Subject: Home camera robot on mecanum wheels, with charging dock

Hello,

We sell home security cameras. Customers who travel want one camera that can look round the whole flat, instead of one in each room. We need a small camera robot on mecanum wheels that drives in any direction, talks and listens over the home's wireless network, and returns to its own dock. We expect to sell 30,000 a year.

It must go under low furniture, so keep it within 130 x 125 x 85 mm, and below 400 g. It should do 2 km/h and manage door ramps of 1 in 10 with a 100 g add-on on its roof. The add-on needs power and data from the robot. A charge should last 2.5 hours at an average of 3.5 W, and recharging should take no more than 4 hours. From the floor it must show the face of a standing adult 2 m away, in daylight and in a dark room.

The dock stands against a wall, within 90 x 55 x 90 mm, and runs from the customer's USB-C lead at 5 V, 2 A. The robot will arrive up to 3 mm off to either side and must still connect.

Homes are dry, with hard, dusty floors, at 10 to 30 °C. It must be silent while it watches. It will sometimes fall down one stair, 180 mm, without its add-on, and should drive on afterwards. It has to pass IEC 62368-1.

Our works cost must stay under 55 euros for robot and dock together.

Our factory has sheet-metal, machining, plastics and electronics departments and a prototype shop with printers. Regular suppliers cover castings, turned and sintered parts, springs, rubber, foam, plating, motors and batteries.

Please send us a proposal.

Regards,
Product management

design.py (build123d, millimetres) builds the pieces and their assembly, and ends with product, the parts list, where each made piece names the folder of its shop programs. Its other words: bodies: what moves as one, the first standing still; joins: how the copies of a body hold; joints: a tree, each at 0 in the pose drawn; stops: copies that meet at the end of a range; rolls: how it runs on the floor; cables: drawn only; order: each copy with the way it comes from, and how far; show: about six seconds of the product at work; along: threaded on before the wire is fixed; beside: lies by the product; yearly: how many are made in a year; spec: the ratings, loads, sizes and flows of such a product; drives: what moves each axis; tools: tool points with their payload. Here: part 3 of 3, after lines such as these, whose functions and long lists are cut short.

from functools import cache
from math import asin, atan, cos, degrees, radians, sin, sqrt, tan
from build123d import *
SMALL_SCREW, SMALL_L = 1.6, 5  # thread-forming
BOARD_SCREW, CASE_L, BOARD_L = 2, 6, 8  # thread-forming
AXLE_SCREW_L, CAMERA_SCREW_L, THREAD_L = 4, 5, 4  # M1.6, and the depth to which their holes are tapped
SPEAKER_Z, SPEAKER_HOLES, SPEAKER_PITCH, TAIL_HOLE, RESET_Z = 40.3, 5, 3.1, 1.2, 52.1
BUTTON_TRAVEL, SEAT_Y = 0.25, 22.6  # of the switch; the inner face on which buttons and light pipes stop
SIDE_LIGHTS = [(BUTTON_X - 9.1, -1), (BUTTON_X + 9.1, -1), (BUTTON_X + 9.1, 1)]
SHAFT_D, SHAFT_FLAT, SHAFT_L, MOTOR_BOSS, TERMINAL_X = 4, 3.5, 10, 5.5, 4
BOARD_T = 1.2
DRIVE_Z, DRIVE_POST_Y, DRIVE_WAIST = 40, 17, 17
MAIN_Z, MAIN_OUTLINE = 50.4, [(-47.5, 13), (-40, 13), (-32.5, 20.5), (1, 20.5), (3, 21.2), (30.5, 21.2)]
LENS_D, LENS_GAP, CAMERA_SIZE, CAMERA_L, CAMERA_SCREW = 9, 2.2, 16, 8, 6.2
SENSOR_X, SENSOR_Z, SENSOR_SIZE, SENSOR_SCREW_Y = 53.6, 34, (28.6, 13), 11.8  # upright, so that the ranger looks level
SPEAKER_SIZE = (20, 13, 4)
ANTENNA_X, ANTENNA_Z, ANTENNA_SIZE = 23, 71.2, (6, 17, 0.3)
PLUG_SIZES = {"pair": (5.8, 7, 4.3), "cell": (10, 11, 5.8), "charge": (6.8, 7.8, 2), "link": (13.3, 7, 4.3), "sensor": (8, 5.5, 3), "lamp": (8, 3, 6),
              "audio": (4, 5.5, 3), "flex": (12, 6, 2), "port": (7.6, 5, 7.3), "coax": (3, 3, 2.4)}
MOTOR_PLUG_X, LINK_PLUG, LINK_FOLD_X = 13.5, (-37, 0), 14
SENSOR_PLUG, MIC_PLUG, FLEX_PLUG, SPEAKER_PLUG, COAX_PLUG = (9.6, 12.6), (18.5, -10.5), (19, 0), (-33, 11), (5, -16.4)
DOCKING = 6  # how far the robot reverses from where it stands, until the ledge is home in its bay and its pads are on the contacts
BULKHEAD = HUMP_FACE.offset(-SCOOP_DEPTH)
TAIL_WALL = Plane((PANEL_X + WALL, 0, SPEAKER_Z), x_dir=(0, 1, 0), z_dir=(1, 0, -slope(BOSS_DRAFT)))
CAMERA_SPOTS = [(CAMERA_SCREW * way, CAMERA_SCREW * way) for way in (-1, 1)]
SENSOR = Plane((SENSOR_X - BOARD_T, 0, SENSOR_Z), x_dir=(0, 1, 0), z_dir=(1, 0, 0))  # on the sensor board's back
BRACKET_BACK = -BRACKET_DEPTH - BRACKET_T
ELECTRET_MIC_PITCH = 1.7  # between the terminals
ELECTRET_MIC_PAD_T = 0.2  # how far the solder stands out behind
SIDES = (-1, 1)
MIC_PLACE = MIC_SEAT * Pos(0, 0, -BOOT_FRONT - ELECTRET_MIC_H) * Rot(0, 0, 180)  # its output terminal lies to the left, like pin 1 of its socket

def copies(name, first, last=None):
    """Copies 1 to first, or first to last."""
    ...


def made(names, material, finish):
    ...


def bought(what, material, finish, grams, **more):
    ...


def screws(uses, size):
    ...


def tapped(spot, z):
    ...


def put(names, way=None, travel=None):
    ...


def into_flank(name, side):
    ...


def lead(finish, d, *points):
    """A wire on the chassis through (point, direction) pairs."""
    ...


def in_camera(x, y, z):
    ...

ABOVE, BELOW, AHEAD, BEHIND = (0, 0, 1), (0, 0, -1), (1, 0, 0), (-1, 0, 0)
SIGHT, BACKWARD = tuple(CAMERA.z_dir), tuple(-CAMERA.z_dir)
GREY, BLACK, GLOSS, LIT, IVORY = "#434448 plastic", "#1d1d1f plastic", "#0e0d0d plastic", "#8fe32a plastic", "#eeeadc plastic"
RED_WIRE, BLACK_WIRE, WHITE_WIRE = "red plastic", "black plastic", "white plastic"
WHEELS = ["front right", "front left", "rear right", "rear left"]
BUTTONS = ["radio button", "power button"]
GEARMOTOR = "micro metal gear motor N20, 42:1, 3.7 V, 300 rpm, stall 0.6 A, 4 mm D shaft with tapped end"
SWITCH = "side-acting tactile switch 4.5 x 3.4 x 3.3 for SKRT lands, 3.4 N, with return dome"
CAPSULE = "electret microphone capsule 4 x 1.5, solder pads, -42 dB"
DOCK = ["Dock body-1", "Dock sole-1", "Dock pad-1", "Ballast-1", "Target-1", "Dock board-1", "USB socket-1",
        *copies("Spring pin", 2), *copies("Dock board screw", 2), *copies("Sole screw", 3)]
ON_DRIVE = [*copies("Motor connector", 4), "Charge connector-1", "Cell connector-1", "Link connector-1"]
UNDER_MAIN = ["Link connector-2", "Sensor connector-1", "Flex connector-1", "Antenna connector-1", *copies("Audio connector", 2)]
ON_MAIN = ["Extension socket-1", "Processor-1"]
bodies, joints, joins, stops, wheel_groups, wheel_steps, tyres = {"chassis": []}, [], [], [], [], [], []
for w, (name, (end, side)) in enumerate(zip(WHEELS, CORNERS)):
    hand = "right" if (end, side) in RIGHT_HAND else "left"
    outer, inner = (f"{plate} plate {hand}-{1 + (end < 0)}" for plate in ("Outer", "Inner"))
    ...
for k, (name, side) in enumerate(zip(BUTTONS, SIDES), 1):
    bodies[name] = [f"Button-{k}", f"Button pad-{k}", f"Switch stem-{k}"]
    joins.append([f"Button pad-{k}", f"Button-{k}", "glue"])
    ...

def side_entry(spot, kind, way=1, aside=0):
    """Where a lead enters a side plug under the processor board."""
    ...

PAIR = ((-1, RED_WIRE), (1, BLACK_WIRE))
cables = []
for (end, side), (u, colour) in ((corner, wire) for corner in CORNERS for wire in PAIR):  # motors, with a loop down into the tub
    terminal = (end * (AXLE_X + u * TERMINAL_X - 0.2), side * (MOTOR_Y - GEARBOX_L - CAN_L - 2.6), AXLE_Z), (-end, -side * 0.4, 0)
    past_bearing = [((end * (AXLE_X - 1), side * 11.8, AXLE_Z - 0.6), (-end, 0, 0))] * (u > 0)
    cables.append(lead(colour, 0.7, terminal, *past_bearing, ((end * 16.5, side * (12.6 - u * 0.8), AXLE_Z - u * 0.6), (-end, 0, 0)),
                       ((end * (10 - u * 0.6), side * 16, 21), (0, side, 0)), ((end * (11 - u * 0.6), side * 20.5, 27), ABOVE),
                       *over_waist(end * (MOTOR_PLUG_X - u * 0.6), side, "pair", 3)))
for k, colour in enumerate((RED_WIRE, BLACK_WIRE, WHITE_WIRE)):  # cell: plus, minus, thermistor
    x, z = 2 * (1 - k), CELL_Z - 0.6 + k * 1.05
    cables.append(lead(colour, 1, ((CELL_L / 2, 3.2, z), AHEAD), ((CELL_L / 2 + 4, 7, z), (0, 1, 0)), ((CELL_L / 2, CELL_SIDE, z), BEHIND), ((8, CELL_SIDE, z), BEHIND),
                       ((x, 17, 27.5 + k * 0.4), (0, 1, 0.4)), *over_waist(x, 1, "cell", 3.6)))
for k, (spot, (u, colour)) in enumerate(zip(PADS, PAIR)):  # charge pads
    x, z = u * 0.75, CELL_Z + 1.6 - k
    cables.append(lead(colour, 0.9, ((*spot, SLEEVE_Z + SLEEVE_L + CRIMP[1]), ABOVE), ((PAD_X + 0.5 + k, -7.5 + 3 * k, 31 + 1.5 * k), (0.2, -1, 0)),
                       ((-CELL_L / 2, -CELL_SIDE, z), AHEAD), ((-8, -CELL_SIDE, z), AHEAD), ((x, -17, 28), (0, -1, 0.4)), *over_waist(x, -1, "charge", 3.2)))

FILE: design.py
for k, colour in enumerate([RED_WIRE] * 2 + [WHITE_WIRE] * 4 + [BLACK_WIRE] * 2):  # the link, 100 long in one fold, so that the shell can lie beside the tub
    (x, y, high), _ = side_entry(LINK_PLUG, "link", aside=(k - 3.5) * 1.25)
    low = DRIVE_Z + BOARD_T + MAIN_Z - high
    cables.append(lead(colour, 0.7, ((x, y, low), AHEAD), ((LINK_FOLD_X - 2.5, y, low), AHEAD), ((LINK_FOLD_X, y, (low + high) / 2), ABOVE),
                       ((LINK_FOLD_X - 2.5, y, high), BEHIND), ((x, y, high), BEHIND)))
cables.append(lead("amber plastic", 0.3, (in_camera(0, 0, BRACKET_BACK - CAMERA_L), BACKWARD),  # camera flex, with a loop to feed it into its socket
                   ((26, 0, 43.6), BEHIND), ((24.4, 0, 45), ABOVE), ((26, 0, 46.4), AHEAD), ((28, 0, 46.4), AHEAD), ((29.5, 0, 47.9), ABOVE), ((28, 0, MAIN_Z - 1), BEHIND),
                   side_entry(FLEX_PLUG, "flex")))
for k, colour in enumerate((RED_WIRE, BLACK_WIRE, WHITE_WIRE, WHITE_WIRE, WHITE_WIRE, BLACK_WIRE)):  # sensor harness, from pin 1 of both sockets
    u = 2.5 - k
    cables.append(lead(colour, 0.4, ((SENSOR.origin.X - PLUG_SIZES["lamp"][2], u, SENSOR_Z), BEHIND), ((41.5 - u * 0.6, 7, SENSOR_Z - 0.5), (-0.2, 1, 0.1)),
                       ((38.4, 12 + u * 0.6, 39.5), (-0.6, 0.1, 1)), ((28, SENSOR_PLUG[1] + u, 46), BEHIND), side_entry(SENSOR_PLUG, "sensor", aside=u)))
for u, colour in PAIR:  # speaker and microphone
    cables.append(lead(colour, 0.6, ((TAIL_WALL.origin.X + SPEAKER_SIZE[2], 3 + u, SPEAKER_Z), (1, 0.5, 0.3)), ((-43.4, 8 + u, 43.5), (0, 0.6, 1)),
                       side_entry(SPEAKER_PLUG, "audio", -1, u / 2)))
    cables.append(lead(colour, 0.5, ((MIC_PLACE * Pos(u * ELECTRET_MIC_PITCH / 2, 0, -ELECTRET_MIC_PAD_T)).position, -BULKHEAD.z_dir),
                       ((25.5, -u / 2, 64), (0, -0.5, -1)), ((29.5, -u / 2 - 7, 58.5), (1, -0.7, -0.6)), ((31.9, -u / 2 - 10, 51), (0, -0.1, -1)),
                       ((28, -u / 2 - 10, 45.5), BEHIND), side_entry(MIC_PLUG, "audio", aside=-u / 2)))
cables.append(lead("grey plastic", 0.8, ((ANTENNA_X - 2, -7, ANTENNA_Z - 0.7), (-1, 0, -0.3)),  # coaxial lead of the antenna, round the board's front edge
                   ((18, -6.5, 65.5), BELOW), ((23, -6, 60.5), (1, -0.2, -0.1)), ((31.5, -11.5, 60), (0.3, -1, -0.3)), ((32, -17.5, 52), BELOW), ((27.5, -17.5, 46.3), BEHIND),
                   side_entry(COAX_PLUG, "coax")))

product = {
    "name": "Mecanum-wheeled home security camera robot with charging dock",
    "yearly": 30000,
    "pieces": {
        **made(["Tub", "Shell", "Roof cover"], "PC-ABS", GREY),
        **made(["Belly label"], "PC", "#4a463e plastic"),
        **made(["Window", "Chin lens", "Hump insert"], "PC", GLOSS),  # the window is smoked, and passes light and infrared
        **made(["Roof light", "Side light"], "PC", LIT),  # clear, and green only when lit
        **made(["Button", "Outer plate right", "Inner plate right", "Outer plate left", "Inner plate left"], "ABS", GREY),
        **made(["Hub cap"], "TPU", GREY),
        **made(["Roller core"], "acetal (POM)", BLACK),
        **made(["Roller tread"], "TPE", "#2b2a2a rubber"),
        **made(["Roller pin"], "stainless steel 304", "stainless steel"),
        **made(["Motor clamp", "Cell saddle", "Camera bracket"], "PC-ABS", BLACK),
        **made(["Microphone boot"], "rubber EPDM", "black rubber"),
        **made(["Charge pad"], "brass C260", "gold"),
        **made(["Heat spreader"], "aluminium 5052-H32", "black anodised aluminium"),
        **made(["Thermal pad", "Wall pad"], "rubber", "light blue rubber"),
        **made(["Cell pad", "Motor pad", "Button pad", "Lens baffle"], "foam", "black foam"),
        **made(["Ranger baffle"], "TPE", "black rubber"),
        **made(["Drive board", "Processor board", "Dock board"], "FR4", "green"),
        **made(["Sensor board"], "FR4", "black"),
        **made(["Dock body", "Dock sole"], "ABS", "#3a3937 plastic"),
        **made(["Dock pad"], "rubber", "#2f2c2b rubber"),
        **made(["Ballast"], "steel DC01", "zinc steel"),
        **made(["Target"], "PET", "#d9d4d2 plastic"),
        # The motor's maker fits the shaft and taps its end to order; 0.7 of steel stays under the flat.
        "Gearmotor": bought(GEARMOTOR, "steel", "zinc steel", 8.5),
        "Gearmotor shaft": bought(GEARMOTOR, "steel", "steel", 2, threads=[tapped((0, 0), SHAFT_L)]),
        "Cell": bought("lithium-ion pack, one 18650 cell, 3.7 V 2600 mAh, with protection circuit, thermistor and leads", "steel", "blue plastic", 48),
        "Camera": bought("camera module 2 MP, 120 degree lens, fixed filter that passes daylight and the lamps' infrared, 3.3 V 0.4 W", "PC", "black plastic", 5,
                         threads=[tapped(spot, BRACKET_BACK) for spot in CAMERA_SPOTS]),
        "Speaker": bought("loudspeaker 20 x 13 x 4, 8 ohm 1 W, with adhesive gasket", "PC", "black plastic", 2.5),
        "Microphone can": bought(CAPSULE, "aluminium", "aluminium", 0.03),
        "Microphone cloth": bought(CAPSULE, "polyester cloth", "black", 0.0003),
        "Microphone board": bought(CAPSULE, "glass epoxy board", "green", 0.015),
        "Microphone terminals": bought(CAPSULE, "tinned copper", "tin", 0.002),
        "Antenna": bought("self-adhesive film antenna 2.4 and 5 GHz", "PET", "black plastic", 0.2),
        "Processor": bought("quad-core processor 1.2 GHz with 512 MB of memory in its package, BGA 14 x 14, 1.8 W", "epoxy", "black plastic", 0.6),
        "Switch": bought(SWITCH, "PA6", "zinc steel", 0.1),
        "Switch stem": bought(SWITCH, "PA6", "black plastic", 0.01),
        "Motor connector": bought("JST GH side socket and plug, 2 ways, 1 A", "PA6", IVORY, 0.2),
        "Charge connector": bought("Molex Pico-Lock 1.5 mm side socket and plug, 2 ways, 3 A", "PA6", IVORY, 0.2),
        "Cell connector": bought("Molex CLIK-Mate 2 mm side socket and plug, 3 ways, 4 A", "PA6", IVORY, 0.5),
        "Link connector": bought("JST GH side socket and plug, 8 ways, 1 A", "PA6", IVORY, 0.5),
        "Sensor connector": bought("JST SH side socket and plug, 6 ways, 1 A", "PA6", IVORY, 0.2),
        "Lamp connector": bought("JST SH socket and plug, 6 ways, 1 A", "PA6", IVORY, 0.2),
        "Audio connector": bought("JST SH side socket and plug, 2 ways, 1 A", "PA6", IVORY, 0.1),
        "Flex connector": bought("flat flex socket, 16 ways, 0.5 pitch", "PA6", IVORY, 0.2),
        "Antenna connector": bought("U.FL socket and plug", "brass", "gold", 0.05),
        "Extension socket": bought("pin socket 2 x 3, 2.54 pitch, keyed by a blind way", "PA6", "black plastic", 0.4),
        "USB socket": bought("USB-C socket, 6 pins, 5 V 3 A", "stainless steel", "stainless steel", 0.8),
        "Spring pin": bought("spring contact pin 2.8 x 11.4, stroke 1.4, 3 A, 0.3 N", "brass", "gold", 0.3),
        "Pad receptacle": bought("push-on crimp receptacle for a 2.4 mm pin, 5 A", "brass", "tin", 0.2),
        **screws(["Plate", "Bracket", "Sensor", "Cover", "Dock board"], f"TAPPING {SMALL_SCREW}x{SMALL_L}"),
        **screws(["Case", "Sole"], f"TAPPING {BOARD_SCREW}x{CASE_L}"),
        **screws(["Clamp", "Board", "Stack"], f"TAPPING {BOARD_SCREW}x{BOARD_L}"),
        **screws(["Axle"], f"ISO7045 M{SMALL_SCREW}x{AXLE_SCREW_L}"),  # with a nylon locking patch
        **screws(["Camera"], f"ISO7045 M{SMALL_SCREW}x{CAMERA_SCREW_L}"),
    },
    "bodies": bodies,
    "joints": joints,
    "joins": [
        *joins,
        *([name, "Shell-1", "glue"] for name in ("Window-1", "Hump insert-1", "Speaker-1", "Microphone boot-1", "Antenna-1")),
        *([name, "Shell-1", "glue"] for name in ("Roof light-1", *copies("Side light", 3))),
        *([name, "Tub-1", "press"] for name in copies("Charge pad", 2)),
        *([f"Pad receptacle-{k}", f"Charge pad-{k}", "press"] for k in (1, 2)),
        *([name, "Heat spreader-1", "glue"] for name in copies("Wall pad", 2)),
        *([name, "Cell saddle-1", "glue"] for name in copies("Cell pad", 2)),
        *([name, "Tub-1", "glue"] for name in copies("Motor pad", 4)),
        *([name, "Drive board-1", "solder"] for name in ON_DRIVE),
        *([name, "Processor board-1", "solder"] for name in (*UNDER_MAIN, *ON_MAIN, *copies("Switch", 2))),
        *([name, "Dock board-1", "solder"] for name in ("USB socket-1", *copies("Spring pin", 2))),
        ["Lamp connector-1", "Sensor board-1", "solder"], ["Chin lens-1", "Tub-1", "glue"], ["Belly label-1", "Tub-1", "glue"],
        ["Microphone can-1", "Microphone boot-1", "press"], ["Thermal pad-1", "Processor-1", "glue"],
        ["Lens baffle-1", "Camera bracket-1", "glue"], ["Ranger baffle-1", "Sensor board-1", "glue"], ["Target-1", "Dock body-1", "glue"],
        ["Dock pad-1", "Dock sole-1", "glue"],
        # The sole's screws shut the ballast in, and the board is screwed to the body as well
        ["Ballast-1", "Dock sole-1", "rests"], ["Dock board-1", "Dock sole-1", "rests"],
    ],
    "stops": stops,
    # A quarter of the stall torque is rated; the speed is that under load on the ramp, 2.3 km/h.
    "drives": [{"joint": name, "by": [f"Gearmotor-{k}", f"Gearmotor shaft-{k}"], "rated": 0.0083, "peak": 0.033, "speed": 1540} for k, name in enumerate(WHEELS, 1)],
    "tools": [{"on": "Roof cover-1", "at": [0, 0, 72.5], "payload_kg": 0.1}],
    # With its wheels driven against each other it also travels sideways and turns on the spot
    "rolls": {"along": [1, 0, 0], "wheels": tyres},
    # The dock stands with its back to a wall, and touches the robot only once that has reversed onto it
    "beside": DOCK,
    # Rails: 5 V 2 A from the dock's USB-C, through its fuse, the spring pins and the pads to the switching charger on the drive board, which
    # gives the cell 0.9 A and feeds the processor board; 3.7 V 3.5 A from the protected cell, through a 4 A fuse, to the motors and, off the
    # dock, through the charger to the processor board; a 2 A fuse guards the link. 3.3 V 1 A, 1.2 V 2 A and the extension port's 0.5 A are
    # switched on the processor board, all by the drive board's controller, which reads the power button; off, the robot takes 0.1 mA.
    # Each motor (0.6 A stalled): a DRV8837 of 1.8 A with a shunt, by its pair. The controller puts the bridges to sleep when a motor stalls
    # for half a second, the link falls silent or the power button is held. Camera (two MIPI lanes): flex. Lamps, ranger
    # and light sensor: sensor harness. Speaker and microphone: a pair each, to amplifier and codec. Antenna: coaxial lead, to the radio
    # module. The extension port has a serial line of its own. There are no brakes, encoders or fans.
    "cables": cables,
    "order": [
        *wheel_groups,
        {"group": "drive board", "steps": [put("Drive board-1"), put(ON_DRIVE, ABOVE, 10)]},
        {"group": "processor board", "steps": [put("Processor board-1"), put(UNDER_MAIN, BELOW, 10), put(ON_MAIN, ABOVE, 10),
                                               *(put([f"Switch-{k}", f"Switch stem-{k}"], ABOVE, 10) for k in (1, 2)),
                                               put("Thermal pad-1", ABOVE, 10)]},
        {"group": "spreader", "steps": [put("Heat spreader-1"), *(put(f"Wall pad-{k}", (0, side, 0), 5) for k, side in enumerate(SIDES, 1))]},
        {"group": "sensor board", "steps": [put("Sensor board-1"), put("Lamp connector-1", BEHIND, 10), put("Ranger baffle-1", AHEAD, 10)]},
        {"group": "camera", "steps": [put("Camera bracket-1"), put("Camera-1", BACKWARD, 15), put(copies("Camera screw", 2), SIGHT, 15),
                                      put("@sensor board", AHEAD, 15), put(copies("Sensor screw", 2), AHEAD, 15), put("Lens baffle-1", SIGHT, 10)]},
        {"group": "microphone", "steps": [put("Microphone boot-1"), put([f"Microphone {part}-1" for part in ("can", "cloth", "board", "terminals")], -BULKHEAD.z_dir, 6)]},
        {"group": "saddle", "steps": [put("Cell saddle-1"), put(copies("Cell pad", 2), BELOW, 12)]},
        *({"group": name, "steps": [put(f"Button-{k}"), put(f"Button pad-{k}", (0, -side, 0), 5)]} for k, (name, side) in enumerate(zip(BUTTONS, SIDES), 1)),
        {"group": "shell", "steps": [
            put("Shell-1"), put("Roof light-1", BELOW, 40), put("Antenna-1", BELOW, 50),
            {"put": ["@microphone"], "path": [list(-2 * BULKHEAD.z_dir), [0, 0, -50]]},
            *(into_flank(f"Side light-{k}", side) for k, (_, side) in enumerate(SIDE_LIGHTS, 1)),
            *(into_flank(f"@{name}", side) for name, side in zip(BUTTONS, SIDES)),
            put("@spreader", BELOW, 35), put("@processor board", BELOW, 35), put(copies("Stack screw", 4), BELOW, 35),
            put("@camera", BELOW, 35), put(copies("Bracket screw", 2), BELOW, 35),
            {"put": ["Speaker-1"], "path": [[1.5, 0, 0], [0, 0, -25]]}, put("Hump insert-1", AHEAD, 30), put("Window-1", (1, 0, 1), 20)]},
        {"group": "dock board", "steps": [put("Dock board-1"), put(["USB socket-1", *copies("Spring pin", 2)], ABOVE, 12)]},
        {"group": "dock", "steps": [put("Dock body-1"), put("@dock board", BELOW, 20), put(copies("Dock board screw", 2), BELOW, 12), put("Ballast-1", BELOW, 12),
                                    put("Dock sole-1", BELOW, 10), put(copies("Sole screw", 3), BELOW, 12), put("Dock pad-1", BELOW, 5), put("Target-1", AHEAD, 10)]},
        put("Tub-1"), put(copies("Charge pad", 2), BELOW, 12), put(copies("Pad receptacle", 2), ABOVE, 15),
        put("Chin lens-1", AHEAD, 10), put(copies("Motor pad", 4), ABOVE, 20),
        *(put([f"Gearmotor-{k}", f"Gearmotor shaft-{k}"], ABOVE, 20) for k in range(1, 5)),
        put(copies("Motor clamp", 4), ABOVE, 15), put(copies("Clamp screw", 16), ABOVE, 15), put("Cell-1", ABOVE, 25), put("@saddle", ABOVE, 15),
        put("@drive board", ABOVE, 15), put(copies("Board screw", 4), ABOVE, 12),
        put("@shell", ABOVE, 45), put(copies("Case screw", 4), BELOW, 35),
        put("Belly label-1", BELOW, 8), put("Roof cover-1", ABOVE, 10), put(copies("Cover screw", 4), ABOVE, 12),
        *wheel_steps,
        put("@dock", BEHIND, 60),
    ],
    "show": [
        {"move": {"power button": BUTTON_TRAVEL}, "seconds": 0.3}, {"move": {"power button": 0}, "light": True, "seconds": 0.3},
        {"move": {"radio button": BUTTON_TRAVEL}, "seconds": 0.2}, {"move": {"radio button": 0}, "seconds": 0.2},
        {"move": {"roll": 160}, "seconds": 2.5}, {"move": {"roll": -DOCKING}, "seconds": 2.5},
    ],
    "spec": {"grams": 350, "volts": 5, "watts": 3.5, "run_hours": 2.5},
}
